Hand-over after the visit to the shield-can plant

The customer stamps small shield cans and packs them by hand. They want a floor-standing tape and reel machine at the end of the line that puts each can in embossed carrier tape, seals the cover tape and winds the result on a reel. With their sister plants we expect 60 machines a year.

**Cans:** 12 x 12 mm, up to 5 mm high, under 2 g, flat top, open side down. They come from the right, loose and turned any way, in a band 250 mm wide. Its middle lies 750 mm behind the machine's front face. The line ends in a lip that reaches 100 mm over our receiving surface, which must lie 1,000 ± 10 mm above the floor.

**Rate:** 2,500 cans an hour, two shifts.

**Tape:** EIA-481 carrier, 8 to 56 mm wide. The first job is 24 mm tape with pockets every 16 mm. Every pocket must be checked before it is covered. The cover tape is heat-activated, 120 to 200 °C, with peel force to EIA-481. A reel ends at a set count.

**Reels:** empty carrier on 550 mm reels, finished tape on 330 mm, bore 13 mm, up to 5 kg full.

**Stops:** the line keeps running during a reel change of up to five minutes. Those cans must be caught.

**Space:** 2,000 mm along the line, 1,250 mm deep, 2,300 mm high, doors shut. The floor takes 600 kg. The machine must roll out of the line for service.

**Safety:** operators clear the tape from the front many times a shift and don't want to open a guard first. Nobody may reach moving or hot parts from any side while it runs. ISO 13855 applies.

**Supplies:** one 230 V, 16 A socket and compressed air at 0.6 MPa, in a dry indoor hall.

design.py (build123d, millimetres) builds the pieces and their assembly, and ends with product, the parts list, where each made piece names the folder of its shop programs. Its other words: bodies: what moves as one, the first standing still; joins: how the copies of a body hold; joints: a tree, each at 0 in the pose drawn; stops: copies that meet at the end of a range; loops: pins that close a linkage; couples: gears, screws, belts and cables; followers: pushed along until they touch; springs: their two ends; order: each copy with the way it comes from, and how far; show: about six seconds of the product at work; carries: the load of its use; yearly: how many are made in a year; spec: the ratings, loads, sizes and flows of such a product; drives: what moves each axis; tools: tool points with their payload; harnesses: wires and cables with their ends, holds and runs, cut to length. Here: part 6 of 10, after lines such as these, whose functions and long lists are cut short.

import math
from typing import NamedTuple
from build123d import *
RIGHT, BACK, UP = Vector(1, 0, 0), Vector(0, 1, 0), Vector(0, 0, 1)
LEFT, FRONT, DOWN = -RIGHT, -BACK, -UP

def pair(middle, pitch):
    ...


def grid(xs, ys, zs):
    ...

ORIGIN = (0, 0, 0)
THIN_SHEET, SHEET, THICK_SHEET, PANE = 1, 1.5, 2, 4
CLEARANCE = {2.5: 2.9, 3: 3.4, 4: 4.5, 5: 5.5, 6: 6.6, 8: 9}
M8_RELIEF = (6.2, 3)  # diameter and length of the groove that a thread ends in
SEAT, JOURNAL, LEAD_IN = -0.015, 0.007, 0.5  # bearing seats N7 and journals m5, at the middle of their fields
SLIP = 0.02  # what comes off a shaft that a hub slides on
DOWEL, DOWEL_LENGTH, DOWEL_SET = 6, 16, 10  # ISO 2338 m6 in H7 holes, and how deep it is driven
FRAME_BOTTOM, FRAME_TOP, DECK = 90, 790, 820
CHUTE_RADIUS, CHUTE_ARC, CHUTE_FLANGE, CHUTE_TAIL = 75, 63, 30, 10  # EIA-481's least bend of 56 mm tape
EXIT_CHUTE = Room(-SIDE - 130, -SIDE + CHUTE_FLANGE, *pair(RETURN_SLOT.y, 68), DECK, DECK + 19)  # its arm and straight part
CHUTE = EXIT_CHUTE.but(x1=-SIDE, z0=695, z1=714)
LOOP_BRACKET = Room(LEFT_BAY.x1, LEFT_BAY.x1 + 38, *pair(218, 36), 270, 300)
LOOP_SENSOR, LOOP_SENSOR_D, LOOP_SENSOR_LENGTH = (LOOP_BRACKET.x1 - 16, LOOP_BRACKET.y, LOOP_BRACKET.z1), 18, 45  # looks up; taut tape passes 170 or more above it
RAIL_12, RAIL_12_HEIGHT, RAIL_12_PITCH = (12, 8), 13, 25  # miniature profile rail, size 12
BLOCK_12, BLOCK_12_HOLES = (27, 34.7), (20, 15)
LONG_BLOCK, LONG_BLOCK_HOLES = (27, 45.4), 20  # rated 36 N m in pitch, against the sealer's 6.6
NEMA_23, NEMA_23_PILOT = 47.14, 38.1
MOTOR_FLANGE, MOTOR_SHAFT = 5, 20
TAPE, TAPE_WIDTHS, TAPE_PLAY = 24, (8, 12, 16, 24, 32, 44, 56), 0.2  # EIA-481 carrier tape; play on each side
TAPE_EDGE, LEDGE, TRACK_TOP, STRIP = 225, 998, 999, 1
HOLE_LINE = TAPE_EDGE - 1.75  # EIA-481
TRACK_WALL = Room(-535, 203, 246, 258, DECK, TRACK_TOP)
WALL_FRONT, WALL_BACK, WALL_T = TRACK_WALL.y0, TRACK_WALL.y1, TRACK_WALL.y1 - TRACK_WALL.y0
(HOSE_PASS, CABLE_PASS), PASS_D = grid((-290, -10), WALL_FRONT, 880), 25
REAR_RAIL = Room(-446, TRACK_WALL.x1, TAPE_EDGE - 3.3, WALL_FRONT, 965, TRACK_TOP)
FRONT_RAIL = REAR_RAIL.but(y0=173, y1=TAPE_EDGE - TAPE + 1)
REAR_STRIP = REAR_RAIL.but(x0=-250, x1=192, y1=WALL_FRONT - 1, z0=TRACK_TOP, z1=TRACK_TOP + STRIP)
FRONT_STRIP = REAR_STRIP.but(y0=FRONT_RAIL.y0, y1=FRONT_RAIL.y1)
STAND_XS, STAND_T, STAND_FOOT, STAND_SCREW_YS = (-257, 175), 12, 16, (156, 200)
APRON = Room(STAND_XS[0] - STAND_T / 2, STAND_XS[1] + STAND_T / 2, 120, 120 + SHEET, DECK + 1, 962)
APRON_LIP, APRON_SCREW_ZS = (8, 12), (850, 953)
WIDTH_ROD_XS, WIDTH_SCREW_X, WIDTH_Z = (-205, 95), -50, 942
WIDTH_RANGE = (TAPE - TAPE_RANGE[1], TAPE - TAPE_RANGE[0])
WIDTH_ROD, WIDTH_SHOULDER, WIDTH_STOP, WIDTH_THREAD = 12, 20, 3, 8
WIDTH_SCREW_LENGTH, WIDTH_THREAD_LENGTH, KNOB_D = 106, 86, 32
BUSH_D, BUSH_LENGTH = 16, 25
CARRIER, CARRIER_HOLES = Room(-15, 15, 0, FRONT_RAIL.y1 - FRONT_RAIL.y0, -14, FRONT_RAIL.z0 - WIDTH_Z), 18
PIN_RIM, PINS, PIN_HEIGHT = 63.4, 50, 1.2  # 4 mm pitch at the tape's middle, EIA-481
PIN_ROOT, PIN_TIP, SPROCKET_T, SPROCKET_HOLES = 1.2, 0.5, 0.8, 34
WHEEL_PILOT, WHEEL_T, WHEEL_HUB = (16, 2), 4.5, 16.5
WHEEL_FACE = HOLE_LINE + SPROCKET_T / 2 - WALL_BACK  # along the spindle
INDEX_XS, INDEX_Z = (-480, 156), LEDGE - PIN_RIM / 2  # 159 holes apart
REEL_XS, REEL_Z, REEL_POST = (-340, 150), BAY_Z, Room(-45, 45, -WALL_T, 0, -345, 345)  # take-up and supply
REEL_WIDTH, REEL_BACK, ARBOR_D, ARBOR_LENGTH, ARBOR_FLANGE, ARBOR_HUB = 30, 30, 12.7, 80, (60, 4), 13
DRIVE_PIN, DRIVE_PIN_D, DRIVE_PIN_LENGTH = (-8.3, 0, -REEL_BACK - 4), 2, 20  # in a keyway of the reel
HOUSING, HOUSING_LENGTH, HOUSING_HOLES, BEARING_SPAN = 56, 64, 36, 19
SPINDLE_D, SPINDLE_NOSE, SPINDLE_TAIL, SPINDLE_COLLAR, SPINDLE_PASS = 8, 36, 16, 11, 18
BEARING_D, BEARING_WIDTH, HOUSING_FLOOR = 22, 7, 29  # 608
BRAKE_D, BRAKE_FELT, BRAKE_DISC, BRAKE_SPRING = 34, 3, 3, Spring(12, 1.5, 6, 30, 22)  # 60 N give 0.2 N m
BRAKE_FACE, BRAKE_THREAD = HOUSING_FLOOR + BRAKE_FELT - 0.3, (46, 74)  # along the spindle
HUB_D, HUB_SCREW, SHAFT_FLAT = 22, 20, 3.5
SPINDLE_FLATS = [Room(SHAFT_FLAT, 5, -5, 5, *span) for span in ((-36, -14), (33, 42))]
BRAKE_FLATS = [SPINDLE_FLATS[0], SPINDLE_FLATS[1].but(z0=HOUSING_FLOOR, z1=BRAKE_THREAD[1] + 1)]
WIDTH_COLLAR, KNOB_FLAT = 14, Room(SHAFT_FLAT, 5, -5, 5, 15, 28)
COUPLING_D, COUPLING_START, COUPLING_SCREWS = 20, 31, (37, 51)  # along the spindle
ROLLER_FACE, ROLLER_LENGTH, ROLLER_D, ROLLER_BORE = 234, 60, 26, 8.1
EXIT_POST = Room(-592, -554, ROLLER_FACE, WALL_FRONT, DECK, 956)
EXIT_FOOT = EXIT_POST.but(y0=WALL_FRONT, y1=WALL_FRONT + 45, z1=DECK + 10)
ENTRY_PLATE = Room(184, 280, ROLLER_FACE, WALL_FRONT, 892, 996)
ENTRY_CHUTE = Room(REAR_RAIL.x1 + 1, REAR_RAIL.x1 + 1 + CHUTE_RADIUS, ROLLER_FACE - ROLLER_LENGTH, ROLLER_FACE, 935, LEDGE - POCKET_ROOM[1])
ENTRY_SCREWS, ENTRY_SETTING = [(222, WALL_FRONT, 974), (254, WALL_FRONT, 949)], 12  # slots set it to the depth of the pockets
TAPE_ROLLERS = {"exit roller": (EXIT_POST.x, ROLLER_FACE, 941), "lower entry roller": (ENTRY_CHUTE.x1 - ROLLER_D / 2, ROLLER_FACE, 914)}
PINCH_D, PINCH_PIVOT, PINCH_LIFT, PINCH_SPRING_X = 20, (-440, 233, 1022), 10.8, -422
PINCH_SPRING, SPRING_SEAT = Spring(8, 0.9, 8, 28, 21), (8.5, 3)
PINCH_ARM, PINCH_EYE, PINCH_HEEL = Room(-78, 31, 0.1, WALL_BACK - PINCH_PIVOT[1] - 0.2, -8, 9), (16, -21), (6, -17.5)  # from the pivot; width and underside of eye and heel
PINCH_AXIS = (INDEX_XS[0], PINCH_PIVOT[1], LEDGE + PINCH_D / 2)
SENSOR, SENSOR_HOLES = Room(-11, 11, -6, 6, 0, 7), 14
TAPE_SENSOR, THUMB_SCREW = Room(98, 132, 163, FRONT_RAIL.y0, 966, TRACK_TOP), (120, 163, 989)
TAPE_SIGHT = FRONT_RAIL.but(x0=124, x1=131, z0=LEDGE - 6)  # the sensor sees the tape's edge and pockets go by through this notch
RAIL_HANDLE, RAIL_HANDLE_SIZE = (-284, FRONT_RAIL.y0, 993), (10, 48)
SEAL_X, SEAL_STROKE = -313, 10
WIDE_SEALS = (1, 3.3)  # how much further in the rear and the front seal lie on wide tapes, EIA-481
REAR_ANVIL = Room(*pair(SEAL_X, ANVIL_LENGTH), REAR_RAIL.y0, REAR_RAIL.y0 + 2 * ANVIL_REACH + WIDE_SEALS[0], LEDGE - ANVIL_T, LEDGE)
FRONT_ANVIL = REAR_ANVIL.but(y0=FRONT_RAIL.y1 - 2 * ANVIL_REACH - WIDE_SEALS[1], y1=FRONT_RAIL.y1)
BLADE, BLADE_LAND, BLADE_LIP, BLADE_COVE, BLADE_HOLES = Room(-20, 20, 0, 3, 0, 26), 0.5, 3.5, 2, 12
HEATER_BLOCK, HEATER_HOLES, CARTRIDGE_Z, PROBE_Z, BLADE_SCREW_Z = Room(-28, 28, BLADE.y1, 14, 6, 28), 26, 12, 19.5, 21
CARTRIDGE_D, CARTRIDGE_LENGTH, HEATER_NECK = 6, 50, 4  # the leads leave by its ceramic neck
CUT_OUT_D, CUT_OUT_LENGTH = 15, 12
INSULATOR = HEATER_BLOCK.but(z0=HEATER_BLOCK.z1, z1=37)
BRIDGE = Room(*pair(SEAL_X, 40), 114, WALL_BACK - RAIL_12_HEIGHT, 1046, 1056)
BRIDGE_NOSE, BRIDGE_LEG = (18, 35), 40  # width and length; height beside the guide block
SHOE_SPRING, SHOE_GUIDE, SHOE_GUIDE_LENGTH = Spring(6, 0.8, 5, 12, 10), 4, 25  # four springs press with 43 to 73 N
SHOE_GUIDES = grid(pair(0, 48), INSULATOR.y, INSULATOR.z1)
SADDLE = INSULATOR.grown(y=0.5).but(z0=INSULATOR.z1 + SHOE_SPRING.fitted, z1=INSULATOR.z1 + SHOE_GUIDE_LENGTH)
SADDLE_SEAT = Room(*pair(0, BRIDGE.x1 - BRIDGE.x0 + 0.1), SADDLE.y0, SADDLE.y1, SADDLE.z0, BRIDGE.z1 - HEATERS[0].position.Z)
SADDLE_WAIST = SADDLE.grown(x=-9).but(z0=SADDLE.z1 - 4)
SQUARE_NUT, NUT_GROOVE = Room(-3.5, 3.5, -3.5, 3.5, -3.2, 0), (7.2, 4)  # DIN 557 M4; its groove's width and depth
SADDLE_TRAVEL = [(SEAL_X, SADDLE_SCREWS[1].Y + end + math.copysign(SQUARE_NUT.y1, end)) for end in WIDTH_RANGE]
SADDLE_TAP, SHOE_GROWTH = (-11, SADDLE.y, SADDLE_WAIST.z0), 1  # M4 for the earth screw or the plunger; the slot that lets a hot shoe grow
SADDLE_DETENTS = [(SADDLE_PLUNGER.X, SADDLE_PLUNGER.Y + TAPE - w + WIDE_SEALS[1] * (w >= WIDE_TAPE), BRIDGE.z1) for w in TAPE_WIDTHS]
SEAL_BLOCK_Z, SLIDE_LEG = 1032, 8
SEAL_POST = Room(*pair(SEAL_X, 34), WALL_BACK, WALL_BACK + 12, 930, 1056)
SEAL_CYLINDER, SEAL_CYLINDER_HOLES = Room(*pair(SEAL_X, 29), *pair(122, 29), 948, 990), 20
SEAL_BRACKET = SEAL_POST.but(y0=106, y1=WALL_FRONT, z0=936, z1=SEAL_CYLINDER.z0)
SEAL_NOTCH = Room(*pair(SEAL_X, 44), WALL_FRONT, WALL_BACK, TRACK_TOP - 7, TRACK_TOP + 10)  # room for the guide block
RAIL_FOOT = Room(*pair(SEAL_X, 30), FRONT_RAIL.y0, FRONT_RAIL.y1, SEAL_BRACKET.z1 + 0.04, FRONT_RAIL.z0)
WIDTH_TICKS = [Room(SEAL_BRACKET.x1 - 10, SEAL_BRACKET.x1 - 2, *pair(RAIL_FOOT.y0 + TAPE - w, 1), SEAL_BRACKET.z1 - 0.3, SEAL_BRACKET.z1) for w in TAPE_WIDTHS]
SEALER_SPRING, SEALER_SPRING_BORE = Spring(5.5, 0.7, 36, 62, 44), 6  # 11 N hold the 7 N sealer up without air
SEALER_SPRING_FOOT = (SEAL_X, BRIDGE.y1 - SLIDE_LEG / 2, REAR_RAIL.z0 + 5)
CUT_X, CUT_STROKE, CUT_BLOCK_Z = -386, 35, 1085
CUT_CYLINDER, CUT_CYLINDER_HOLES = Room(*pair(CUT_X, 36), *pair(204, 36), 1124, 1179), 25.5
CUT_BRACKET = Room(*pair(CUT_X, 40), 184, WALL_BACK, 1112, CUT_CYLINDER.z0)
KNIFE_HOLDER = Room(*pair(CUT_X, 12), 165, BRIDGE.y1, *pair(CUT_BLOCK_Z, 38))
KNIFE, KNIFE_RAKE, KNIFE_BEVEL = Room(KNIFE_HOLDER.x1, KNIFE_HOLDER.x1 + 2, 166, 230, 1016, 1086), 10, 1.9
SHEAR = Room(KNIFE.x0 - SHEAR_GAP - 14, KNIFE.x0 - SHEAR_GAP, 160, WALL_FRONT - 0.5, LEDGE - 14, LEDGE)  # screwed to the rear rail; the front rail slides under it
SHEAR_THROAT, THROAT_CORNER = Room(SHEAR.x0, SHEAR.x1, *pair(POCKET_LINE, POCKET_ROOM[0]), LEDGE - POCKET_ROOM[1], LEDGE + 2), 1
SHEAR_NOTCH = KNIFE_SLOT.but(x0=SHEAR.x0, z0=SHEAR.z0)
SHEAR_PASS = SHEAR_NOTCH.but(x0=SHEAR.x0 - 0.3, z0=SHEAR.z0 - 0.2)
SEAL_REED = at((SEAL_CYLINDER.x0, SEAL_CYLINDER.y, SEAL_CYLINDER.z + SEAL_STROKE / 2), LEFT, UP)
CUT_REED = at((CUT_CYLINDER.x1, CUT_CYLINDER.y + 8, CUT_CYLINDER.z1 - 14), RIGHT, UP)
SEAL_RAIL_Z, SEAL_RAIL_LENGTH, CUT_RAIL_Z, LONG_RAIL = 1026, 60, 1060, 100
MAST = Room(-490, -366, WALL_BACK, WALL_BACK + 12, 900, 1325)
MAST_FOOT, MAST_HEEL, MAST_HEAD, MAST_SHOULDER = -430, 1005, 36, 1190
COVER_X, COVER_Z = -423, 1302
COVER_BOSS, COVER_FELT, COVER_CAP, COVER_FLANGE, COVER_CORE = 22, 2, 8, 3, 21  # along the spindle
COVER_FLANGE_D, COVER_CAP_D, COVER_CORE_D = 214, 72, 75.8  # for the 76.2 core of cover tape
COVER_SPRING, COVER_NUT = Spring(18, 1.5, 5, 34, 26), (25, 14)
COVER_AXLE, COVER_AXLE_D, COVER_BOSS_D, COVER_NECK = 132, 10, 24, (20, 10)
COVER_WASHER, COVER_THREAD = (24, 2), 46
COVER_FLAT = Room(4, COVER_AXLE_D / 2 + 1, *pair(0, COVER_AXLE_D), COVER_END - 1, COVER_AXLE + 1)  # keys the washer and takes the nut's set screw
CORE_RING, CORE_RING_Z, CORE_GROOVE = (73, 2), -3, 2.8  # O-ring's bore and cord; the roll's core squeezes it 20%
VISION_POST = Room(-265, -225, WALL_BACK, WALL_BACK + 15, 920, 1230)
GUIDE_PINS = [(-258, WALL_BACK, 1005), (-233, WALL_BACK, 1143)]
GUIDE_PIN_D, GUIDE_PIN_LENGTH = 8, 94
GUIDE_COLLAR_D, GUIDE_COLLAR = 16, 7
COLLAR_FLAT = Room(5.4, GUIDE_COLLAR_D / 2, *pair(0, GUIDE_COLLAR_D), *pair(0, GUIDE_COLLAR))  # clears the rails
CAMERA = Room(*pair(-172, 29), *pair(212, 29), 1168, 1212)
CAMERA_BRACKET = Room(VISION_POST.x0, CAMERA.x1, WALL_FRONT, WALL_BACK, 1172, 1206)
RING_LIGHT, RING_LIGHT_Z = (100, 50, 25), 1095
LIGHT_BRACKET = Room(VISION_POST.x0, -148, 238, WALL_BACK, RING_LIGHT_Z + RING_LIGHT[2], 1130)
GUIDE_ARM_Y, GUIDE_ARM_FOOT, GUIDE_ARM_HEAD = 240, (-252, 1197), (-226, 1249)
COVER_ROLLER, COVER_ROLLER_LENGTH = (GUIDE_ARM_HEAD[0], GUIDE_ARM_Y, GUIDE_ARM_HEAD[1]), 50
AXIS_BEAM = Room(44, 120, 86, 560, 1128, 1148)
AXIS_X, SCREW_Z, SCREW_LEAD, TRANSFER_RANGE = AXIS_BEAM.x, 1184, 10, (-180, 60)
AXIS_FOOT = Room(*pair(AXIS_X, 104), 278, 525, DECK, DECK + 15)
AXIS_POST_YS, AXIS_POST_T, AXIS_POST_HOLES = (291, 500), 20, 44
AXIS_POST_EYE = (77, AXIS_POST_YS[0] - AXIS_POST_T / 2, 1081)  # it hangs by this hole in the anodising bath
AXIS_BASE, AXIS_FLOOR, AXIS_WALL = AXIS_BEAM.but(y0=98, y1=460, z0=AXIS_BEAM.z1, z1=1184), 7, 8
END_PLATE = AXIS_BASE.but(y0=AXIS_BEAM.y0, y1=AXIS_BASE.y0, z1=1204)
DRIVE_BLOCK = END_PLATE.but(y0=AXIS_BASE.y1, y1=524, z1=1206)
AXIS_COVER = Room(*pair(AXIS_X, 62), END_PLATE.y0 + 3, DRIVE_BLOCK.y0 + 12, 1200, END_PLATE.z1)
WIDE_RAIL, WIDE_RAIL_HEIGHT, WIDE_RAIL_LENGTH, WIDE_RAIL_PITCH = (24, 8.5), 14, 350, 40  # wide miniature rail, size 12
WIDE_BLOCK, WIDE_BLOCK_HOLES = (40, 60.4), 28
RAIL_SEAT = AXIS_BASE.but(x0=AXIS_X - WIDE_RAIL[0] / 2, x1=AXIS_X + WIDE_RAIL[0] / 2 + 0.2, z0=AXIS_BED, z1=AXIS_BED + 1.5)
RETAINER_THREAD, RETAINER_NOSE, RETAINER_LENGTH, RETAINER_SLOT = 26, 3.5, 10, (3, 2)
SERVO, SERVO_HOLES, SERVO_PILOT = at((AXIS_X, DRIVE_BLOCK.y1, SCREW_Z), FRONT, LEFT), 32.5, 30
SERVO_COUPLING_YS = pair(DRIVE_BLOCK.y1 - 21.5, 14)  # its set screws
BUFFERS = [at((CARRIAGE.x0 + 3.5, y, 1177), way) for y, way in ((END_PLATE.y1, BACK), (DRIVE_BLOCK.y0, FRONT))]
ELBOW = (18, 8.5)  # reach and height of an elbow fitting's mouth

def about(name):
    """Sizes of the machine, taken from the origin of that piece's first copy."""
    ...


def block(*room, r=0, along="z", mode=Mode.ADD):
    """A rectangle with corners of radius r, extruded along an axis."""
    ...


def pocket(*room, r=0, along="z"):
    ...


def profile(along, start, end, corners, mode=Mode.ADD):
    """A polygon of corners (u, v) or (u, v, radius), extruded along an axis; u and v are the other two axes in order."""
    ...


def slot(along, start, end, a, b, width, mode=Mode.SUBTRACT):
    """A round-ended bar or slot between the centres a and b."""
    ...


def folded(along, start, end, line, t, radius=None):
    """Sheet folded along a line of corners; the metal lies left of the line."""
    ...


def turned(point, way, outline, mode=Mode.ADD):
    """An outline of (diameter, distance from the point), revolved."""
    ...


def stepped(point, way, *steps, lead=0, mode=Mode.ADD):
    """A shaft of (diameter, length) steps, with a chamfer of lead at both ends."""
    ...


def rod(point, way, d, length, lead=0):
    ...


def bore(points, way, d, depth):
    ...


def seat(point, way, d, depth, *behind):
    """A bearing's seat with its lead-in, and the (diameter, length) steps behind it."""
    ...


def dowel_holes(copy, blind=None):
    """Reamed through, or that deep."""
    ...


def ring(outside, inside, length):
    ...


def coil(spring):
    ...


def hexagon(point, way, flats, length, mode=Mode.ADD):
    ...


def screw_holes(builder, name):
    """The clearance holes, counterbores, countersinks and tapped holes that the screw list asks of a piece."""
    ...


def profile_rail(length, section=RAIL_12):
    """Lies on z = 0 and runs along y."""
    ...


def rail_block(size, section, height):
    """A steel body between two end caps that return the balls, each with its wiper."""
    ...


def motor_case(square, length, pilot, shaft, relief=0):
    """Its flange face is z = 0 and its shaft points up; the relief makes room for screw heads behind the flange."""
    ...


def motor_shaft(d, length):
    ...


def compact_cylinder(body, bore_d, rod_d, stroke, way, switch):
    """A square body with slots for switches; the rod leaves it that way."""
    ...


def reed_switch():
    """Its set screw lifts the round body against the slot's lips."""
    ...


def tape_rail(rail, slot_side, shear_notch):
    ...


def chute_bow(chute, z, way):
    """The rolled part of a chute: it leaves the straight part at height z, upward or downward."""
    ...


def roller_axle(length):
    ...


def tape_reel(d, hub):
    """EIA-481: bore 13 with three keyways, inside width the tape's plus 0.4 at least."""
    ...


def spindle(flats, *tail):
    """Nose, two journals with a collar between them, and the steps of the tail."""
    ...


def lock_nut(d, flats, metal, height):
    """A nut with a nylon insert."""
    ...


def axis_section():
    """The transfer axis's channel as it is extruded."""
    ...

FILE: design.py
# ---------------------------------------------------------------- pieces: tape track


def make_track_wall():
    with BuildPart() as part:
        with about("Track wall"):
            block(TRACK_WALL)
            pocket(SEAL_NOTCH, r=6.5, along="y")
            bore(grid(INDEX_XS, WALL_FRONT, INDEX_Z), BACK, SPINDLE_PASS, WALL_T)
            bore((WIDTH_SCREW_X, WALL_FRONT, WIDTH_Z), BACK, WIDTH_THREAD, WALL_T)
            bore([HOSE_PASS, CABLE_PASS], BACK, PASS_D, WALL_T)
            bore((PINCH_SPRING_X, TRACK_WALL.y, TRACK_TOP), DOWN, *SPRING_SEAT)
        screw_holes(part, "Track wall")
    return part.part


def make_track_stand():
    with BuildPart() as part:
        with about("Track stand"):
            front, foot = APRON.y1, DECK + STAND_FOOT
            profile("x", *pair(STAND_XS[0], STAND_T), [(front, DECK), (WALL_FRONT, DECK), (WALL_FRONT, 920), (WALL_FRONT - 30, 920), (WALL_FRONT - 30, foot, 8), (front + 18, foot, 8), (front + 18, APRON.z1 - 2), (front, APRON.z1 - 2)])
        screw_holes(part, "Track stand")
    return part.part


def make_track_apron():
    with BuildPart() as part:
        with about("Track apron"):
            folded("x", APRON.x0, APRON.x1, [(APRON.y1, APRON.z0), (APRON.y1, APRON.z1), (APRON.y1 + APRON_LIP[0], APRON.z1 + APRON_LIP[1])], SHEET)
        screw_holes(part, "Track apron")
    return part.part


def make_rear_tape_rail():
    with BuildPart() as part:
        with about("Rear tape rail"):
            tape_rail(REAR_RAIL, {"y1": TAPE_EDGE + TAPE_PLAY}, SHEAR_NOTCH)
            bore(SEALER_SPRING_FOOT, UP, SEALER_SPRING_BORE, SEALER_SPRING.fitted)
            stepped((INDEX_XS[1], REAR_RAIL.y0, INDEX_Z), BACK, (PIN_RIM + 4.6, 7.5), (HUB_D + 2, 20), mode=Mode.SUBTRACT)
            pocket(*pair(INDEX_XS[1], 30), REAR_RAIL.y0, REAR_RAIL.y0 + 7.5, INDEX_Z, TRACK_TOP)
        screw_holes(part, "Rear tape rail")
    return part.part


def make_front_tape_rail():
    with BuildPart() as part:
        with about("Front tape rail"):
            tape_rail(FRONT_RAIL, {"y0": TAPE_EDGE - TAPE - TAPE_PLAY}, SHEAR_PASS)
            pocket(TAPE_SIGHT)
            bore(THUMB_SCREW, BACK, 4, 21)
            bore(RAIL_HANDLE, BACK, 5, 13.5)
        screw_holes(part, "Front tape rail")
    return part.part


def make_rear_hold_down_strip():
    with BuildPart() as part:
        with about("Rear hold-down strip"):
            block(REAR_STRIP, r=1)
            pocket(*pair(INDEX_XS[1], 24), *pair(REAR_STRIP.y0, 6), REAR_STRIP.z0, REAR_STRIP.z1, r=1)
        screw_holes(part, "Rear hold-down strip")
    return part.part


def make_front_hold_down_strip():
    with BuildPart() as part:
        with about("Front hold-down strip"):
            block(FRONT_STRIP, r=1)
        screw_holes(part, "Front hold-down strip")
    return part.part


def make_width_rod():
    # Its shoulder stops the rail at the narrowest tape
    with BuildPart() as part:
        stepped(ORIGIN, UP, (WIDTH_SHOULDER, WALL_FRONT - FRONT_RAIL.y1 - WIDTH_RANGE[1]), (WIDTH_ROD - 0.04, CARRIER.y1 + WIDTH_RANGE[1] - WIDTH_RANGE[0]), lead=0.5)
        screw_holes(part, "Width rod")
    return part.part


def make_width_stop():
    # Stops the rail at the widest tape
    with BuildPart() as part:
        rod(ORIGIN, UP, WIDTH_SHOULDER, WIDTH_STOP, lead=0.3)
        screw_holes(part, "Width stop")
    return part.part


def make_rail_carrier():
    with BuildPart() as part:
        block(CARRIER)
        bore(ORIGIN, BACK, BUSH_D, CARRIER.y1)
        screw_holes(part, "Rail carrier")
    return part.part


def make_carrier_bush():
    with BuildPart() as part:
        ring(BUSH_D, WIDTH_ROD, BUSH_LENGTH)
    return part.part


def make_width_nut():
    with BuildPart() as part:
        block(CARRIER)
        bore(ORIGIN, BACK, WIDTH_THREAD, CARRIER.y1)
        screw_holes(part, "Width nut")
    return part.part


def make_width_screw():
    # Turns in the wall between its collar and the knob
    with BuildPart() as part:
        stepped((0, 0, -WIDTH_SCREW_LENGTH), UP, (WIDTH_THREAD, WIDTH_THREAD_LENGTH), M8_RELIEF, (10, 13), (WIDTH_COLLAR, 4), (WIDTH_THREAD - 0.05, KNOB_FLAT.z1), lead=0.8)
        pocket(KNOB_FLAT)
    return part.part


def make_width_knob():
    with BuildPart() as part:
        stepped(ORIGIN, UP, (HUB_D, 13), (KNOB_D, 10), lead=0.8)
        bore(ORIGIN, UP, WIDTH_THREAD, KNOB_FLAT.z1 - WALL_T + 1)
        screw_holes(part, "Width knob")
    return part.part


def make_bearing_housing():
    # Two 608 bearings in front, the coupling's room and a NEMA 23 seat behind
    with BuildPart() as part:
        block(*pair(0, HOUSING), *pair(0, HOUSING), 0, HOUSING_LENGTH, r=3)
        depth = BEARING_SPAN + BEARING_WIDTH
        seat(ORIGIN, UP, BEARING_D, depth, (SPINDLE_PASS, HOUSING_FLOOR - depth), (NEMA_23_PILOT, HOUSING_LENGTH - HOUSING_FLOOR))
        slot("x", 0, HOUSING / 2, *[(0, z) for z in COUPLING_SCREWS], 12)
        screw_holes(part, "Bearing housing")
    return part.part


def make_bearing_608_outer():
    with BuildPart() as part:
        ring(22, 12.6, 7)
    return part.part


def make_bearing_608_inner():
    with BuildPart() as part:
        ring(12.5, 8, 7)
    return part.part


def make_spindle_shaft():
    # Its collar lies between the inner rings; the wall and the housing's shoulder hold the outer ones
    with BuildPart() as part:
        spindle(SPINDLE_FLATS, (SPINDLE_D - SLIP, SPINDLE_TAIL))
    return part.part


def make_pin_wheel():
    # Its rim carries the tape's edge, and its pilot centres the sprocket
    with BuildPart() as part:
        pilot_d, pilot = WHEEL_PILOT
        stepped((0, 0, WHEEL_FACE - pilot), UP, (pilot_d - SLIP, pilot), (PIN_RIM, WHEEL_T), (HUB_D, WHEEL_HUB), lead=LEAD_IN)
        bore((0, 0, WHEEL_FACE - pilot), UP, SPINDLE_D, pilot + WHEEL_T + WHEEL_HUB)
        screw_holes(part, "Pin wheel")
    return part.part


def make_tape_sprocket():
    # Teeth for the 1.5 holes of EIA-481 tape
    with BuildPart() as part:
        root, tip = PIN_RIM / 2 - 0.2, PIN_RIM / 2 + PIN_HEIGHT
        with BuildSketch():
            Circle(PIN_RIM / 2)
            with PolarLocations(0, PINS):
                Polygon((root, -PIN_ROOT / 2), (tip, -PIN_TIP / 2), (tip, PIN_TIP / 2), (root, PIN_ROOT / 2), align=None)
        extrude(amount=SPROCKET_T)
        bore(ORIGIN, UP, WHEEL_PILOT[0], SPROCKET_T)
        screw_holes(part, "Tape sprocket")
    return part.part


def make_shaft_coupling():
    with BuildPart() as part:
        ring(COUPLING_D, SPINDLE_D, 25)
        screw_holes(part, "Shaft coupling")
    return part.part


def make_stepper_23():
    with BuildPart() as part:
        motor_case(56.4, 76, NEMA_23_PILOT, 8, relief=9)
        screw_holes(part, "Stepper 23")
    return part.part


def make_stepper_23_shaft():
    with BuildPart() as part:
        motor_shaft(8, MOTOR_SHAFT)
    return part.part


def make_pinch_arm():
    # Finger lever on the left, roller under it, spring and heel on the right
    with BuildPart() as part:
        arm, axle = PINCH_ARM, Vector(PINCH_AXIS) - Vector(PINCH_PIVOT)
        (left, right), heel = pair(axle.X, PINCH_EYE[0]), arm.x1 - PINCH_HEEL[0]
        eye = [(left - 4, 1, 4), (left, PINCH_EYE[1], 5), (right, PINCH_EYE[1], 5), (right + 8, arm.z0, 4)]
        profile("y", arm.y0, arm.y1, [(arm.x0, arm.z1 - 6), *eye, (heel, arm.z0, 3), (heel, PINCH_HEEL[1]), (arm.x1, PINCH_HEEL[1]), (arm.x1, arm.z1, 4), (arm.x0, arm.z1, 2)])
        bore(ORIGIN, BACK, 8.05, arm.y1)
        bore(axle, BACK, 6, 13)
        bore((PINCH_SPRING_X - PINCH_PIVOT[0], TRACK_WALL.y - PINCH_PIVOT[1], arm.z0), UP, *SPRING_SEAT)
    return part.part


def make_pinch_spring():
    with BuildPart() as part:
        coil(PINCH_SPRING)
    return part.part


def make_pinch_pivot():
    with BuildPart() as part:
        stepped((0, 0, -9), UP, (6, 9), (7.98, 25), (13, 5.5), lead=0.5)
        hexagon((0, 0, 27.5), UP, 4, 3, Mode.SUBTRACT)
    return part.part


def make_pinch_roller():
    # The groove clears the pin wheel's teeth
    with BuildPart() as part:
        groove = PINCH_AXIS[1] - HOLE_LINE
        stepped((0, 0, 0.1), UP, (PINCH_D, groove - 1.1), (PINCH_D - 4, 2), (PINCH_D, ROLLER_LENGTH - groove - 1.3), lead=0.5)
        bore(ORIGIN, UP, ROLLER_BORE, ROLLER_LENGTH)
    return part.part


def make_roller_axle():
    with BuildPart() as part:
        roller_axle(ROLLER_LENGTH)
    return part.part


def make_tape_roller():
    with BuildPart() as part:
        rod((0, 0, 0.2), UP, ROLLER_D, ROLLER_LENGTH - 0.4, lead=1)
        bore(ORIGIN, UP, ROLLER_BORE, ROLLER_LENGTH)
    return part.part


def make_exit_post():
    with BuildPart() as part:
        with about("Exit post"):
            post, foot = EXIT_POST, EXIT_FOOT
            profile("x", post.x0, post.x1, [(post.y0, DECK), (foot.y1, DECK), (foot.y1, foot.z1), (post.y1, foot.z1, 4), (post.y1, post.z1), (post.y0, post.z1)])
            bore(TAPE_ROLLERS["exit roller"], BACK, 6, post.y1 - post.y0)
        screw_holes(part, "Exit post")
    return part.part


def make_entry_plate():
    with BuildPart() as part:
        with about("Entry plate"):
            plate, step = ENTRY_PLATE, (REAR_RAIL.x1 + 1, REAR_RAIL.z0 - 5)
            profile("y", plate.y0, plate.y1, [(plate.x0, plate.z0), (plate.x1, plate.z0, 10), (plate.x1, plate.z0 + 62, 20), (step[0] + 36, plate.z1, 20), (step[0], plate.z1), (*step, 4), (plate.x0, step[1])])
            bore(TAPE_ROLLERS["lower entry roller"], BACK, 6, plate.y1 - plate.y0)
            for x, _, z in ENTRY_SCREWS:
                slot("y", plate.y0, plate.y1, *[(x, end) for end in pair(z, ENTRY_SETTING)], CLEARANCE[5] + 0.1)
        screw_holes(part, "Entry plate")
    return part.part


def make_entry_chute():
    # Turns the empty carrier onto the track, its flanges level with the ledges
    with BuildPart() as part:
        with about("Entry chute"):
            c = ENTRY_CHUTE
            rod((c.x0, c.y0, c.z1 - CHUTE_RADIUS), BACK, 2 * CHUTE_RADIUS, c.y1 - c.y0)
            profile("y", c.y0, c.y1, [(c.x0, c.z), (c.x, c.z0), (c.x1 + 1, c.z0), (c.x1 + 1, c.z1 + 1), (c.x0, c.z1 + 1)], Mode.INTERSECT)
        screw_holes(part, "Entry chute")
    return part.part


def make_fibre_sensor():
    with BuildPart() as part:
        block(SENSOR, r=1.5)
        screw_holes(part, "Fibre sensor")
    return part.part


def make_tape_sensor():
    with BuildPart() as part:
        with about("Tape sensor"):
            s = TAPE_SENSOR
            profile("y", s.y0, s.y1, [(s.x0, s.z0), (s.x1, s.z0), (s.x1, s.z1, 2), (s.x0 + 15, s.z1, 5), (s.x0 + 15, s.z0 + 16), (s.x0, s.z0 + 16, 5)])
            bore((TAPE_SIGHT.x, s.y1, LEDGE - 2), FRONT, 4, 0.5)  # its lens
            bore(THUMB_SCREW, BACK, 4.5, s.y1 - s.y0)
    return part.part


def make_thumb_screw():
    with BuildPart() as part:
        stepped((0, 0, -18), UP, (4, 18), (8, 4), (16, 4), lead=0.4)
    return part.part


# ---------------------------------------------------------------- pieces: reel spindles


def make_reel_post():
    with BuildPart() as part:
        block(REEL_POST)
        bore(ORIGIN, FRONT, SPINDLE_PASS, WALL_T)
        screw_holes(part, "Reel post")
    return part.part


def make_reel_arbor():
    # For the 13 bore of EIA-481 reels
    with BuildPart() as part:
        stepped((0, 0, -REEL_BACK - ARBOR_LENGTH), UP, (ARBOR_D, ARBOR_LENGTH), ARBOR_FLANGE, (HUB_D, ARBOR_HUB), lead=1)
        bore((0, 0, -SPINDLE_NOSE - 1), UP, SPINDLE_D, SPINDLE_NOSE)
        bore(DRIVE_PIN, UP, DRIVE_PIN_D, SPINDLE_NOSE)
        screw_holes(part, "Reel arbor")
    return part.part


def make_drive_pin():
    with BuildPart() as part:
        rod(ORIGIN, UP, DRIVE_PIN_D + 0.04, DRIVE_PIN_LENGTH, lead=0.2)
        bore(ORIGIN, UP, DRIVE_PIN_D - 0.8, DRIVE_PIN_LENGTH)
    return part.part


def make_reel_collar():
    # Holds the reel against the arbor's flange
    with BuildPart() as part:
        stepped(ORIGIN, UP, (50, 4), (28, 12), lead=0.5)
        bore(ORIGIN, UP, ARBOR_D + 0.05, 16)
        screw_holes(part, "Reel collar")
    return part.part


def make_take_up_reel():
    with BuildPart() as part:
        tape_reel(330, 100)
    return part.part


def make_supply_reel():
    with BuildPart() as part:
        tape_reel(550, 150)
    return part.part


def make_slip_clutch():
    with BuildPart() as part:
        stepped(ORIGIN, UP, (COUPLING_D, 10), (30, 6), (COUPLING_D, 10))
        bore(ORIGIN, UP, 8, 26)
        screw_holes(part, "Slip clutch")
    return part.part


def make_brake_felt():
    # Drags on the supply spindle
    with BuildPart() as part:
        ring(BRAKE_D, SPINDLE_PASS + 1, BRAKE_FELT)
    return part.part


def make_brake_shaft():
    # The supply spindle; the long flat turns the brake disc
    with BuildPart() as part:
        start, end = BRAKE_THREAD
        spindle(BRAKE_FLATS, (SPINDLE_D - SLIP, start - M8_RELIEF[1] - BEARING_SPAN - BEARING_WIDTH), M8_RELIEF, (SPINDLE_D, end - start))
    return part.part


def make_brake_disc():
    # Slides along the shaft's flat as the felt wears
    with BuildPart() as part:
        ring(BRAKE_D, SPINDLE_D + 0.3, BRAKE_DISC)
        block(SHAFT_FLAT + 0.15, SPINDLE_D, *pair(0, SPINDLE_D), 0, BRAKE_DISC)
    return part.part


def make_brake_spring():
    with BuildPart() as part:
        coil(BRAKE_SPRING)
    return part.part


def make_brake_nut():
    with BuildPart() as part:
        lock_nut(8, 13, 6.8, 9.2)
    return part.part


def make_exit_chute():
    # The sealed tape runs straight over the exit roller and turns down here, clear of the deck's edge
    with BuildPart() as part:
        with about("Exit chute"):
            c = EXIT_CHUTE
            folded("y", c.y0, c.y1, [(c.x0, c.z1), (c.x0, c.z0), (c.x1, c.z0)], THICK_SHEET)
            chute_bow(c, c.z1, UP)
        screw_holes(part, "Exit chute")
    return part.part


def make_return_chute():
    # Turns the tape in toward the take-up reel, clear of the slot's edges
    with BuildPart() as part:
        with about("Return chute"):
            c = CHUTE
            folded("y", c.y0, c.y1, [(c.x1 - THICK_SHEET, c.z1 + CHUTE_FLANGE), (c.x1 - THICK_SHEET, c.z1), (c.x0, c.z1), (c.x0, c.z0)], THICK_SHEET)
            chute_bow(c, c.z0, DOWN)
        screw_holes(part, "Return chute")
    return part.part


def make_loop_bracket():
    # Welded inside the left panel, under its slot
    with BuildPart() as part:
        with about("Loop bracket"):
            b = LOOP_BRACKET
            folded("y", b.y0, b.y1, [(b.x1, b.z1), (b.x0, b.z1), (b.x0, b.z0)], THICK_SHEET)
            bore(LOOP_SENSOR, DOWN, LOOP_SENSOR_D + 0.5, THICK_SHEET)
    return part.part


def make_loop_sensor():
    with BuildPart() as part:
        stepped((0, 0, 4), DOWN, (LOOP_SENSOR_D + 6, 4), (LOOP_SENSOR_D, 30), (16, 8), (8, LOOP_SENSOR_LENGTH - 42), lead=0.5)
        bore((0, 0, 4), DOWN, 14, 0.5)
    return part.part


def make_loop_nut():
    with BuildPart() as part:
        hexagon(ORIGIN, UP, 24, 5)
        bore(ORIGIN, UP, LOOP_SENSOR_D, 5)
    return part.part


# ---------------------------------------------------------------- pieces: sealer and cutter


def make_sealer_post():
    with BuildPart() as part:
        with about("Sealer post"):
            block(SEAL_POST)
        screw_holes(part, "Sealer post")
    return part.part


def make_sealer_rail():
    with BuildPart() as part:
        profile_rail(SEAL_RAIL_LENGTH)
        screw_holes(part, "Sealer rail")
    return part.part


def make_sealer_block():
    with BuildPart() as part:
        rail_block(LONG_BLOCK, RAIL_12, RAIL_12_HEIGHT)
        screw_holes(part, "Sealer block")
    return part.part


def make_sealer_bridge():
    # The front saddle moves along the T-slot, and its plunger drops into a hole at each tape's seal line
    with BuildPart() as part:
        with about("Sealer bridge"):
            b, toe = BRIDGE, BRIDGE.z0 - BRIDGE_LEG
            profile("x", b.x0, b.x1, [(b.y0, b.z0), (b.y1 - SLIDE_LEG, b.z0), (b.y1 - SLIDE_LEG, toe), (b.y1, toe), (b.y1, b.z1), (b.y0, b.z1)])
            slot("z", b.z0, b.z1, *SADDLE_TRAVEL, CLEARANCE[4] + 0.1)
            slot("z", b.z0, b.z0 + NUT_GROOVE[1], *SADDLE_TRAVEL, NUT_GROOVE[0])
            for x in (b.x0, b.x1):
                pocket(*pair(x, b.x1 - b.x0 - BRIDGE_NOSE[0]), *pair(b.y0, 2 * BRIDGE_NOSE[1]), b.z0, b.z1, r=6)
            bore(SADDLE_DETENTS, DOWN, 2, 2)
            bore(SEALER_SPRING_FOOT, UP, SEALER_SPRING_BORE, SEALER_SPRING.fitted)
        screw_holes(part, "Sealer bridge")
    return part.part


def make_shoe_saddle():
    # Straddles the bridge and guides one shoe; the rear saddle goes to the other end of its screw's slot for wide tapes
    with BuildPart() as part:
        block(SADDLE)
        pocket(SADDLE_SEAT)
        pocket(SADDLE_WAIST)
        fixed, (x, y, _) = SHOE_GUIDES
        bore(fixed, UP, SHOE_GUIDE, SHOE_GUIDE_LENGTH)
        slot("z", SADDLE.z0, SADDLE.z1, *[(end, y) for end in pair(x, SHOE_GROWTH)], SHOE_GUIDE + SLIP)
        slot("z", SADDLE.z0, SADDLE.z1, (0, y), (0, y + WIDE_SEALS[0]), 4.2)
        bore(SADDLE_TAP, DOWN, 4, SADDLE_WAIST.z0 - SADDLE_SEAT.z1)
    return part.part


def make_saddle_nut():
    with BuildPart() as part:
        block(SQUARE_NUT, r=0.3)
        bore(ORIGIN, DOWN, 4, -SQUARE_NUT.z0)
    return part.part


def make_shoe_guide():
    with BuildPart() as part:
        stepped((0, 0, -7), UP, (3, 7), (SHOE_GUIDE - 0.04, SHOE_GUIDE_LENGTH), (7, 3), lead=0.3)
        hexagon((0, 0, SHOE_GUIDE_LENGTH + 1), UP, 2.5, 2, Mode.SUBTRACT)
    return part.part


def make_shoe_spring():
    with BuildPart() as part:
        coil(SHOE_SPRING)
    return part.part


def make_heater_insulator():
    # No metal joins the hot block to the guides
    with BuildPart() as part:
        block(INSULATOR)
        bore(SHOE_GUIDES, DOWN, 3, INSULATOR.z1 - INSULATOR.z0)
        screw_holes(part, "Heater insulator")
    return part.part


def make_heater_block():
    with BuildPart() as part:
        block(HEATER_BLOCK)
        bore((HEATER_BLOCK.x0, HEATER_BLOCK.y, CARTRIDGE_Z), RIGHT, CARTRIDGE_D, 2 * HEATER_BLOCK.x1)
        bore((HEATER_BLOCK.x0, HEATER_BLOCK.y, PROBE_Z), RIGHT, 4, 8)
        bore((HEATER_BLOCK.x1, HEATER_BLOCK.y, PROBE_Z), LEFT, 4, 8)
        screw_holes(part, "Heater block")
    return part.part


def make_seal_blade():
    with BuildPart() as part:
        profile("x", BLADE.x0, BLADE.x1, [(0, 0), (BLADE_LAND, 0), (BLADE_LAND, BLADE_LIP, BLADE_COVE), (BLADE.y1, BLADE_LIP), (BLADE.y1, BLADE.z1), (0, BLADE.z1)])
        screw_holes(part, "Seal blade")
    return part.part


def make_cartridge_heater():
    with BuildPart() as part:
        stepped((0, 0, -HEATER_NECK), UP, (CARTRIDGE_D - 0.5, HEATER_NECK), (CARTRIDGE_D - 0.04, CARTRIDGE_LENGTH), lead=0.3)
    return part.part


def make_thermocouple():
    with BuildPart() as part:
        stepped((0, 0, -6), UP, (4, 6), (3, 9))
        hexagon(ORIGIN, UP, 7, 4)
    return part.part


def make_thermal_cut_out():
    with BuildPart() as part:
        stepped((0, 0, -6), UP, (4, 6), (CUT_OUT_D - 1, 4), (CUT_OUT_D, CUT_OUT_LENGTH - 4), lead=0.4)
        hexagon(ORIGIN, UP, CUT_OUT_D, 3)
    return part.part


def make_seal_cylinder_bracket():
    # The front rail's foot is locked to it, at the tick of the tape's width
    with BuildPart() as part:
        with about("Seal cylinder bracket"):
            b = SEAL_BRACKET
            block(b)
            slot("z", b.z0, b.z1, *[(SEAL_X, RAIL_FOOT.y + end) for end in WIDTH_RANGE], CLEARANCE[4] + 0.3)
            for tick in WIDTH_TICKS:
                slot("z", tick.z0, tick.z1, (tick.x0, tick.y), (tick.x1, tick.y), tick.y1 - tick.y0)
        screw_holes(part, "Seal cylinder bracket")
    return part.part


def make_rail_foot():
    # Carries the front rail under the sealer, where a thumb screw locks the width
    with BuildPart() as part:
        with about("Rail foot"):
            block(RAIL_FOOT)
            bore(RAIL_FOOT.foot, UP, 4, RAIL_FOOT.z1 - RAIL_FOOT.z0)
        screw_holes(part, "Rail foot")
    return part.part


def make_rail_handle():
    # Brings the front rail's far end to its tick, with the hand clear of the shoes
    with BuildPart() as part:
        stepped((0, 0, -11), UP, (5, 9), (3.8, 2), RAIL_HANDLE_SIZE, lead=0.6)
    return part.part


def make_rear_anvil():
    # Turned end for end, it reaches under the rear seal of wide tapes
    with BuildPart() as part:
        with about("Rear anvil"):
            block(REAR_ANVIL)
        screw_holes(part, "Rear anvil")
    return part.part


def make_front_anvil():
    # Turned end for end, it reaches 4.3 under wide tapes, past their second row of holes
    with BuildPart() as part:
        with about("Front anvil"):
            block(FRONT_ANVIL)
        screw_holes(part, "Front anvil")
    return part.part


def make_sealer_spring():
    with BuildPart() as part:
        coil(SEALER_SPRING)
    return part.part


def make_seal_cylinder():
    with BuildPart() as part:
        with about("Seal cylinder"):
            compact_cylinder(SEAL_CYLINDER, 16, 6, SEAL_STROKE, UP, SEAL_REED)
        screw_holes(part, "Seal cylinder")
    return part.part


def make_seal_cylinder_rod():
    with BuildPart() as part:
        stepped(ORIGIN, DOWN, (6, BRIDGE.z0 - SEAL_CYLINDER.z - SEAL_STROKE / 2 - 3), (15.94, 6))
        screw_holes(part, "Seal cylinder rod")
    return part.part


def make_seal_cylinder_switch():
    with BuildPart() as part:
        reed_switch()
        screw_holes(part, "Seal cylinder switch")
    return part.part

def make_mast():
    with BuildPart() as part:
        with about("Mast"):
            m, (left, right) = MAST, pair(COVER_X, MAST_HEAD)
            head = [(right, MAST_SHOULDER, 8), (right, m.z1, 8), (left, m.z1, 8), (left, MAST_SHOULDER, 8)]
            profile("y", m.y0, m.y1, [(MAST_FOOT, m.z0), (m.x1, m.z0), (m.x1, MAST_SHOULDER, 8), *head, (m.x0, MAST_SHOULDER, 8), (m.x0, MAST_HEEL, 8), (MAST_FOOT, MAST_HEEL, 8)])
            bore((PINCH_PIVOT[0], m.y0, PINCH_PIVOT[2]), BACK, 6, m.y1 - m.y0)
        screw_holes(part, "Mast")
    return part.part


def make_guide_rail():
    with BuildPart() as part:
        profile_rail(LONG_RAIL)
        screw_holes(part, "Guide rail")
    return part.part


def make_guide_block():
    with BuildPart() as part:
        rail_block(BLOCK_12, RAIL_12, RAIL_12_HEIGHT)
        screw_holes(part, "Guide block")
    return part.part


def make_knife_holder():
    with BuildPart() as part:
        with about("Knife holder"):
            block(KNIFE_HOLDER)
            block(KNIFE_HOLDER.grown(x=9).but(y0=KNIFE_HOLDER.y1 - SLIDE_LEG))
            bore((CUT_X, CUT_CYLINDER.y, KNIFE_HOLDER.z1), DOWN, 6, 14)
        screw_holes(part, "Knife holder")
    return part.part


def make_knife():
    # Raked, and bevelled away from the shear inserts
    with BuildPart() as part:
        with about("Knife"):
            k = KNIFE
            profile("x", k.x0, k.x1, [(k.y0, k.z0 + KNIFE_RAKE), (k.y1, k.z0), (k.y1, k.z1), (k.y0, k.z1)])
            chamfer(part.faces().sort_by(Axis.X)[-1].edges().sort_by(Axis.Z)[0], KNIFE_BEVEL)
        screw_holes(part, "Knife")
    return part.part


def make_shear_insert():
    # The lower blade backs flanges and pocket over the whole width; it is changed with the pocket's size, like nozzle and lane
    with BuildPart() as part:
        with about("Shear insert"):
            block(SHEAR)
            pocket(SHEAR_THROAT, r=THROAT_CORNER, along="x")
        screw_holes(part, "Shear insert")
    return part.part


def make_cut_cylinder_bracket():
    with BuildPart() as part:
        with about("Cut cylinder bracket"):
            block(CUT_BRACKET)
            bore(CUT_CYLINDER.foot, DOWN, 12, CUT_BRACKET.z1 - CUT_BRACKET.z0)
        screw_holes(part, "Cut cylinder bracket")
    return part.part


def make_cut_cylinder():
    with BuildPart() as part:
        with about("Cut cylinder"):
            compact_cylinder(CUT_CYLINDER, 20, 8, CUT_STROKE, DOWN, CUT_REED)
            rod((CUT_CYLINDER.x0, CUT_CYLINDER.y, CUT_CYLINDER.z1 - 10), LEFT, 15, 10, lead=1)  # its sprung pin holds the knife up without air
        screw_holes(part, "Cut cylinder")
    return part.part


def make_cut_cylinder_rod():
    with BuildPart() as part:
        stepped((0, 0, -10), UP, (6, 10), (8, CUT_CYLINDER.z + CUT_STROKE / 2 - 3 - KNIFE_HOLDER.z1), (19.94, 6))
    return part.part


def make_cut_cylinder_switch():
    with BuildPart() as part:
        reed_switch()
        screw_holes(part, "Cut cylinder switch")
    return part.part


def make_flow_restrictor():
    with BuildPart() as part:
        stepped((0, 0, -4), UP, (5, 4), (8, 3), (10, 11), (4, 5), (8, 4))
        rod((0, 0, ELBOW[1]), RIGHT, 9, ELBOW[0])
        bore((6, 0, ELBOW[1]), RIGHT, 4, ELBOW[0])
    return part.part


# ---------------------------------------------------------------- pieces: cover tape and camera


def make_cover_axle():
    with BuildPart() as part:
        stepped(ORIGIN, UP, (COVER_BOSS_D, COVER_BOSS), (COVER_AXLE_D, COVER_AXLE - COVER_BOSS), lead=1)
        pocket(COVER_FLAT)
        screw_holes(part, "Cover axle")
    return part.part


def make_cover_felt():
    # The spindle's brake
    with BuildPart() as part:
        ring(COVER_BOSS_D, COVER_AXLE_D + 0.2, COVER_FELT)
    return part.part


def make_cover_hub():
    # One of two halves: the front one slides out for rolls up to 49.5 wide, and the spring clamps the roll between their flanges
    with BuildPart() as part:
        (near, far), half = pair(CORE_RING_Z, CORE_GROOVE), COVER_CORE / 2
        stepped((0, 0, -half), UP, (COVER_CORE_D, half + near), (CORE_RING[0], CORE_GROOVE), (COVER_CORE_D, -far), COVER_NECK, lead=0.8)
        bore((0, 0, -half), UP, COVER_AXLE_D + 0.1, half + COVER_NECK[1])
    return part.part


def make_core_ring():
    # Grips the core of a roll of any width, so that the brake holds it
    with BuildPart() as part:
        Torus(sum(CORE_RING) / 2, CORE_RING[1] / 2)
    return part.part


def make_cover_flange():
    with BuildPart() as part:
        ring(COVER_FLANGE_D, COVER_NECK[0] + 0.2, COVER_FLANGE)
    return part.part


def make_cover_hub_cap():
    with BuildPart() as part:
        rod(ORIGIN, UP, COVER_CAP_D, COVER_CAP, lead=1)
        bore(ORIGIN, UP, COVER_NECK[0], COVER_CAP)
    return part.part


def make_cover_washer():
    # Keyed on the axle's flat: the spool turns neither spring nor nut
    with BuildPart() as part:
        ring(COVER_WASHER[0], COVER_AXLE_D + 0.3, COVER_WASHER[1])
        block(COVER_FLAT.but(x0=COVER_FLAT.x0 + 0.15, z0=0, z1=COVER_WASHER[1]))
    return part.part


def make_cover_spring():
    with BuildPart() as part:
        coil(COVER_SPRING)
    return part.part


def make_cover_nut():
    with BuildPart() as part:
        rod(ORIGIN, UP, *COVER_NUT, lead=1)
        bore(ORIGIN, UP, COVER_AXLE_D, COVER_NUT[1])
        screw_holes(part, "Cover nut")
    return part.part


def make_cover_sensor():
    with BuildPart() as part:
        block(SENSOR, r=1.5)
        bore(grid(0, pair(0, 5), SENSOR.z1), DOWN, 3.5, 0.5)
        screw_holes(part, "Cover sensor")
    return part.part


def make_vision_post():
    with BuildPart() as part:
        with about("Vision post"):
            block(VISION_POST)
            bore(GUIDE_PINS, BACK, 5, VISION_POST.y1 - VISION_POST.y0)
        screw_holes(part, "Vision post")
    return part.part


def make_guide_pin():
    with BuildPart() as part:
        stepped((0, 0, -11), UP, (5, 9), (3.8, 2), (GUIDE_PIN_D, GUIDE_PIN_LENGTH), lead=0.6)
    return part.part


def make_guide_collar():
    # Two of them lead the cover tape onto the carrier
    with BuildPart() as part:
        rod((0, 0, -GUIDE_COLLAR / 2), UP, GUIDE_COLLAR_D, GUIDE_COLLAR, lead=LEAD_IN)
        bore((0, 0, -GUIDE_COLLAR / 2), UP, GUIDE_PIN_D + 0.1, GUIDE_COLLAR)
        pocket(COLLAR_FLAT)
        screw_holes(part, "Guide collar")
    return part.part


def make_camera_bracket():
    with BuildPart() as part:
        with about("Camera bracket"):
            b = CAMERA_BRACKET
            profile("z", b.z0, b.z1, [(b.x0, b.y0), (CAMERA.x0, b.y0, 6), (CAMERA.x0, CAMERA.y1), (b.x1, CAMERA.y1), (b.x1, b.y1), (b.x0, b.y1)])
        screw_holes(part, "Camera bracket")
    return part.part


def make_camera():
    with BuildPart() as part:
        with about("Camera"):
            block(CAMERA, r=2)
            stepped(CAMERA.foot, DOWN, (24, 4), (30, 10), (28, 4), (30, 15))
            bore((CAMERA.x, CAMERA.y, CAMERA.z0 - 33), UP, 24, 3)
        screw_holes(part, "Camera")
    return part.part


def make_light_bracket():
    with BuildPart() as part:
        with about("Light bracket"):
            b = LIGHT_BRACKET
            profile("z", b.z0, b.z1, [(b.x0, b.y0), (b.x1, b.y0, 4), (b.x1, b.y1 + 30, 4), (b.x1 - 24, b.y1 + 30, 4), (b.x1 - 24, b.y1, 6), (b.x0, b.y1)])
        screw_holes(part, "Light bracket")
    return part.part


def make_ring_light():
    with BuildPart() as part:
        ring(*RING_LIGHT)
        turned(ORIGIN, UP, [(RING_LIGHT[0] - 8, 0), (RING_LIGHT[1], 14)], Mode.SUBTRACT)
        screw_holes(part, "Ring light")
    return part.part


def make_guide_arm():
    with BuildPart() as part:
        with about("Guide arm"):
            slot("y", GUIDE_ARM_Y, WALL_FRONT, GUIDE_ARM_FOOT, GUIDE_ARM_HEAD, 20, Mode.ADD)
            bore(COVER_ROLLER, BACK, 6, WALL_FRONT - GUIDE_ARM_Y)
        screw_holes(part, "Guide arm")
    return part.part


def make_cover_roller():
    # Covers for 32 mm tape and wider run from the spindle straight to the upper guide pin
    with BuildPart() as part:
        stepped((0, 0, 0.2), UP, (28, 10), (14, COVER_ROLLER_LENGTH - 20.4), (28, 10), lead=1)
        bore(ORIGIN, UP, ROLLER_BORE, COVER_ROLLER_LENGTH)
    return part.part


def make_cover_roller_axle():
    with BuildPart() as part:
        roller_axle(COVER_ROLLER_LENGTH)
    return part.part


# ---------------------------------------------------------------- pieces: transfer axis


def make_axis_foot():
    with BuildPart() as part:
        with about("Axis foot"):
            block(AXIS_FOOT, r=4)
            dowel_holes("Axis foot-1")
        screw_holes(part, "Axis foot")
    return part.part


def make_axis_post():
    with BuildPart() as part:
        with about("Axis post"):
            block(AXIS_BEAM.x0, AXIS_BEAM.x1, *pair(AXIS_POST_YS[0], AXIS_POST_T), AXIS_FOOT.z1, AXIS_BEAM.z0)
            dowel_holes("Axis post-1", DOWEL_SET + 3)
            bore(AXIS_POST_EYE, BACK, 6, AXIS_POST_T)
        screw_holes(part, "Axis post")
    return part.part


def make_axis_beam():
    with BuildPart() as part:
        with about("Axis beam"):
            block(AXIS_BEAM)
            dowel_holes("Axis beam-1")
        screw_holes(part, "Axis beam")
    return part.part


def make_dowel():
    with BuildPart() as part:
        rod(ORIGIN, UP, DOWEL + JOURNAL, DOWEL_LENGTH, lead=0.6)
    return part.part


def make_axis_base():
    # The rail lies against the left shoulder of a seat that is milled into the section's pad
    with BuildPart() as part:
        with about("Axis base"):
            axis_section()
            pocket(RAIL_SEAT)
            dowel_holes("Axis base-1")
        screw_holes(part, "Axis base")
    return part.part


def make_axis_end_plate():
    with BuildPart() as part:
        with about("Axis end plate"):
            p, cover = END_PLATE, AXIS_COVER
            profile("y", p.y0, p.y1, [(p.x0, p.z0), (p.x1, p.z0), (p.x1, AXIS_BASE.z1), (cover.x1, AXIS_BASE.z1 + 5), (cover.x1, p.z1), (cover.x0, p.z1), (cover.x0, AXIS_BASE.z1 + 5), (p.x0, AXIS_BASE.z1)])
            block(*pair(AXIS_X, 50), p.y0 - 2, p.y0, p.z0 + 8, p.z1 - 6, r=3, along="y")
            pocket(cover)
            seat((AXIS_X, p.y1, SCREW_Z), FRONT, 19, 7, (16, 3))
            bore(BUFFERS[0].position, FRONT, 4, 9)
        screw_holes(part, "Axis end plate")
    return part.part


def make_axis_drive_block():
    # The fixed bearings, their retainer's thread, the coupling's room and the motor's seat
    with BuildPart() as part:
        with about("Axis drive block"):
            b = DRIVE_BLOCK
            block(b)
            pocket(AXIS_COVER.but(x0=b.x0, x1=b.x1, z1=b.z1))
            for x in (b.x0, b.x1):
                pocket(*pair(x, 26), b.y0 + 12, b.y1, b.z0, b.z1)
            stepped((AXIS_X, b.y0, SCREW_Z), BACK, (18, 4), (22, 14), (RETAINER_THREAD, RETAINER_LENGTH), (SERVO_PILOT, 36), mode=Mode.SUBTRACT)
            slot("x", b.x0, AXIS_X, *[(y, SCREW_Z) for y in SERVO_COUPLING_YS], 12)
            bore(BUFFERS[1].position, BACK, 4, 9)
        screw_holes(part, "Axis drive block")
    return part.part


def make_axis_cover():
    with BuildPart() as part:
        with about("Axis cover"):
            block(AXIS_COVER)
        screw_holes(part, "Axis cover")
    return part.part


def make_axis_rail():
    with BuildPart() as part:
        profile_rail(WIDE_RAIL_LENGTH, WIDE_RAIL)
        screw_holes(part, "Axis rail")
    return part.part


def make_axis_block():
    with BuildPart() as part:
        rail_block(WIDE_BLOCK, WIDE_RAIL, WIDE_RAIL_HEIGHT)
        screw_holes(part, "Axis block")
    return part.part
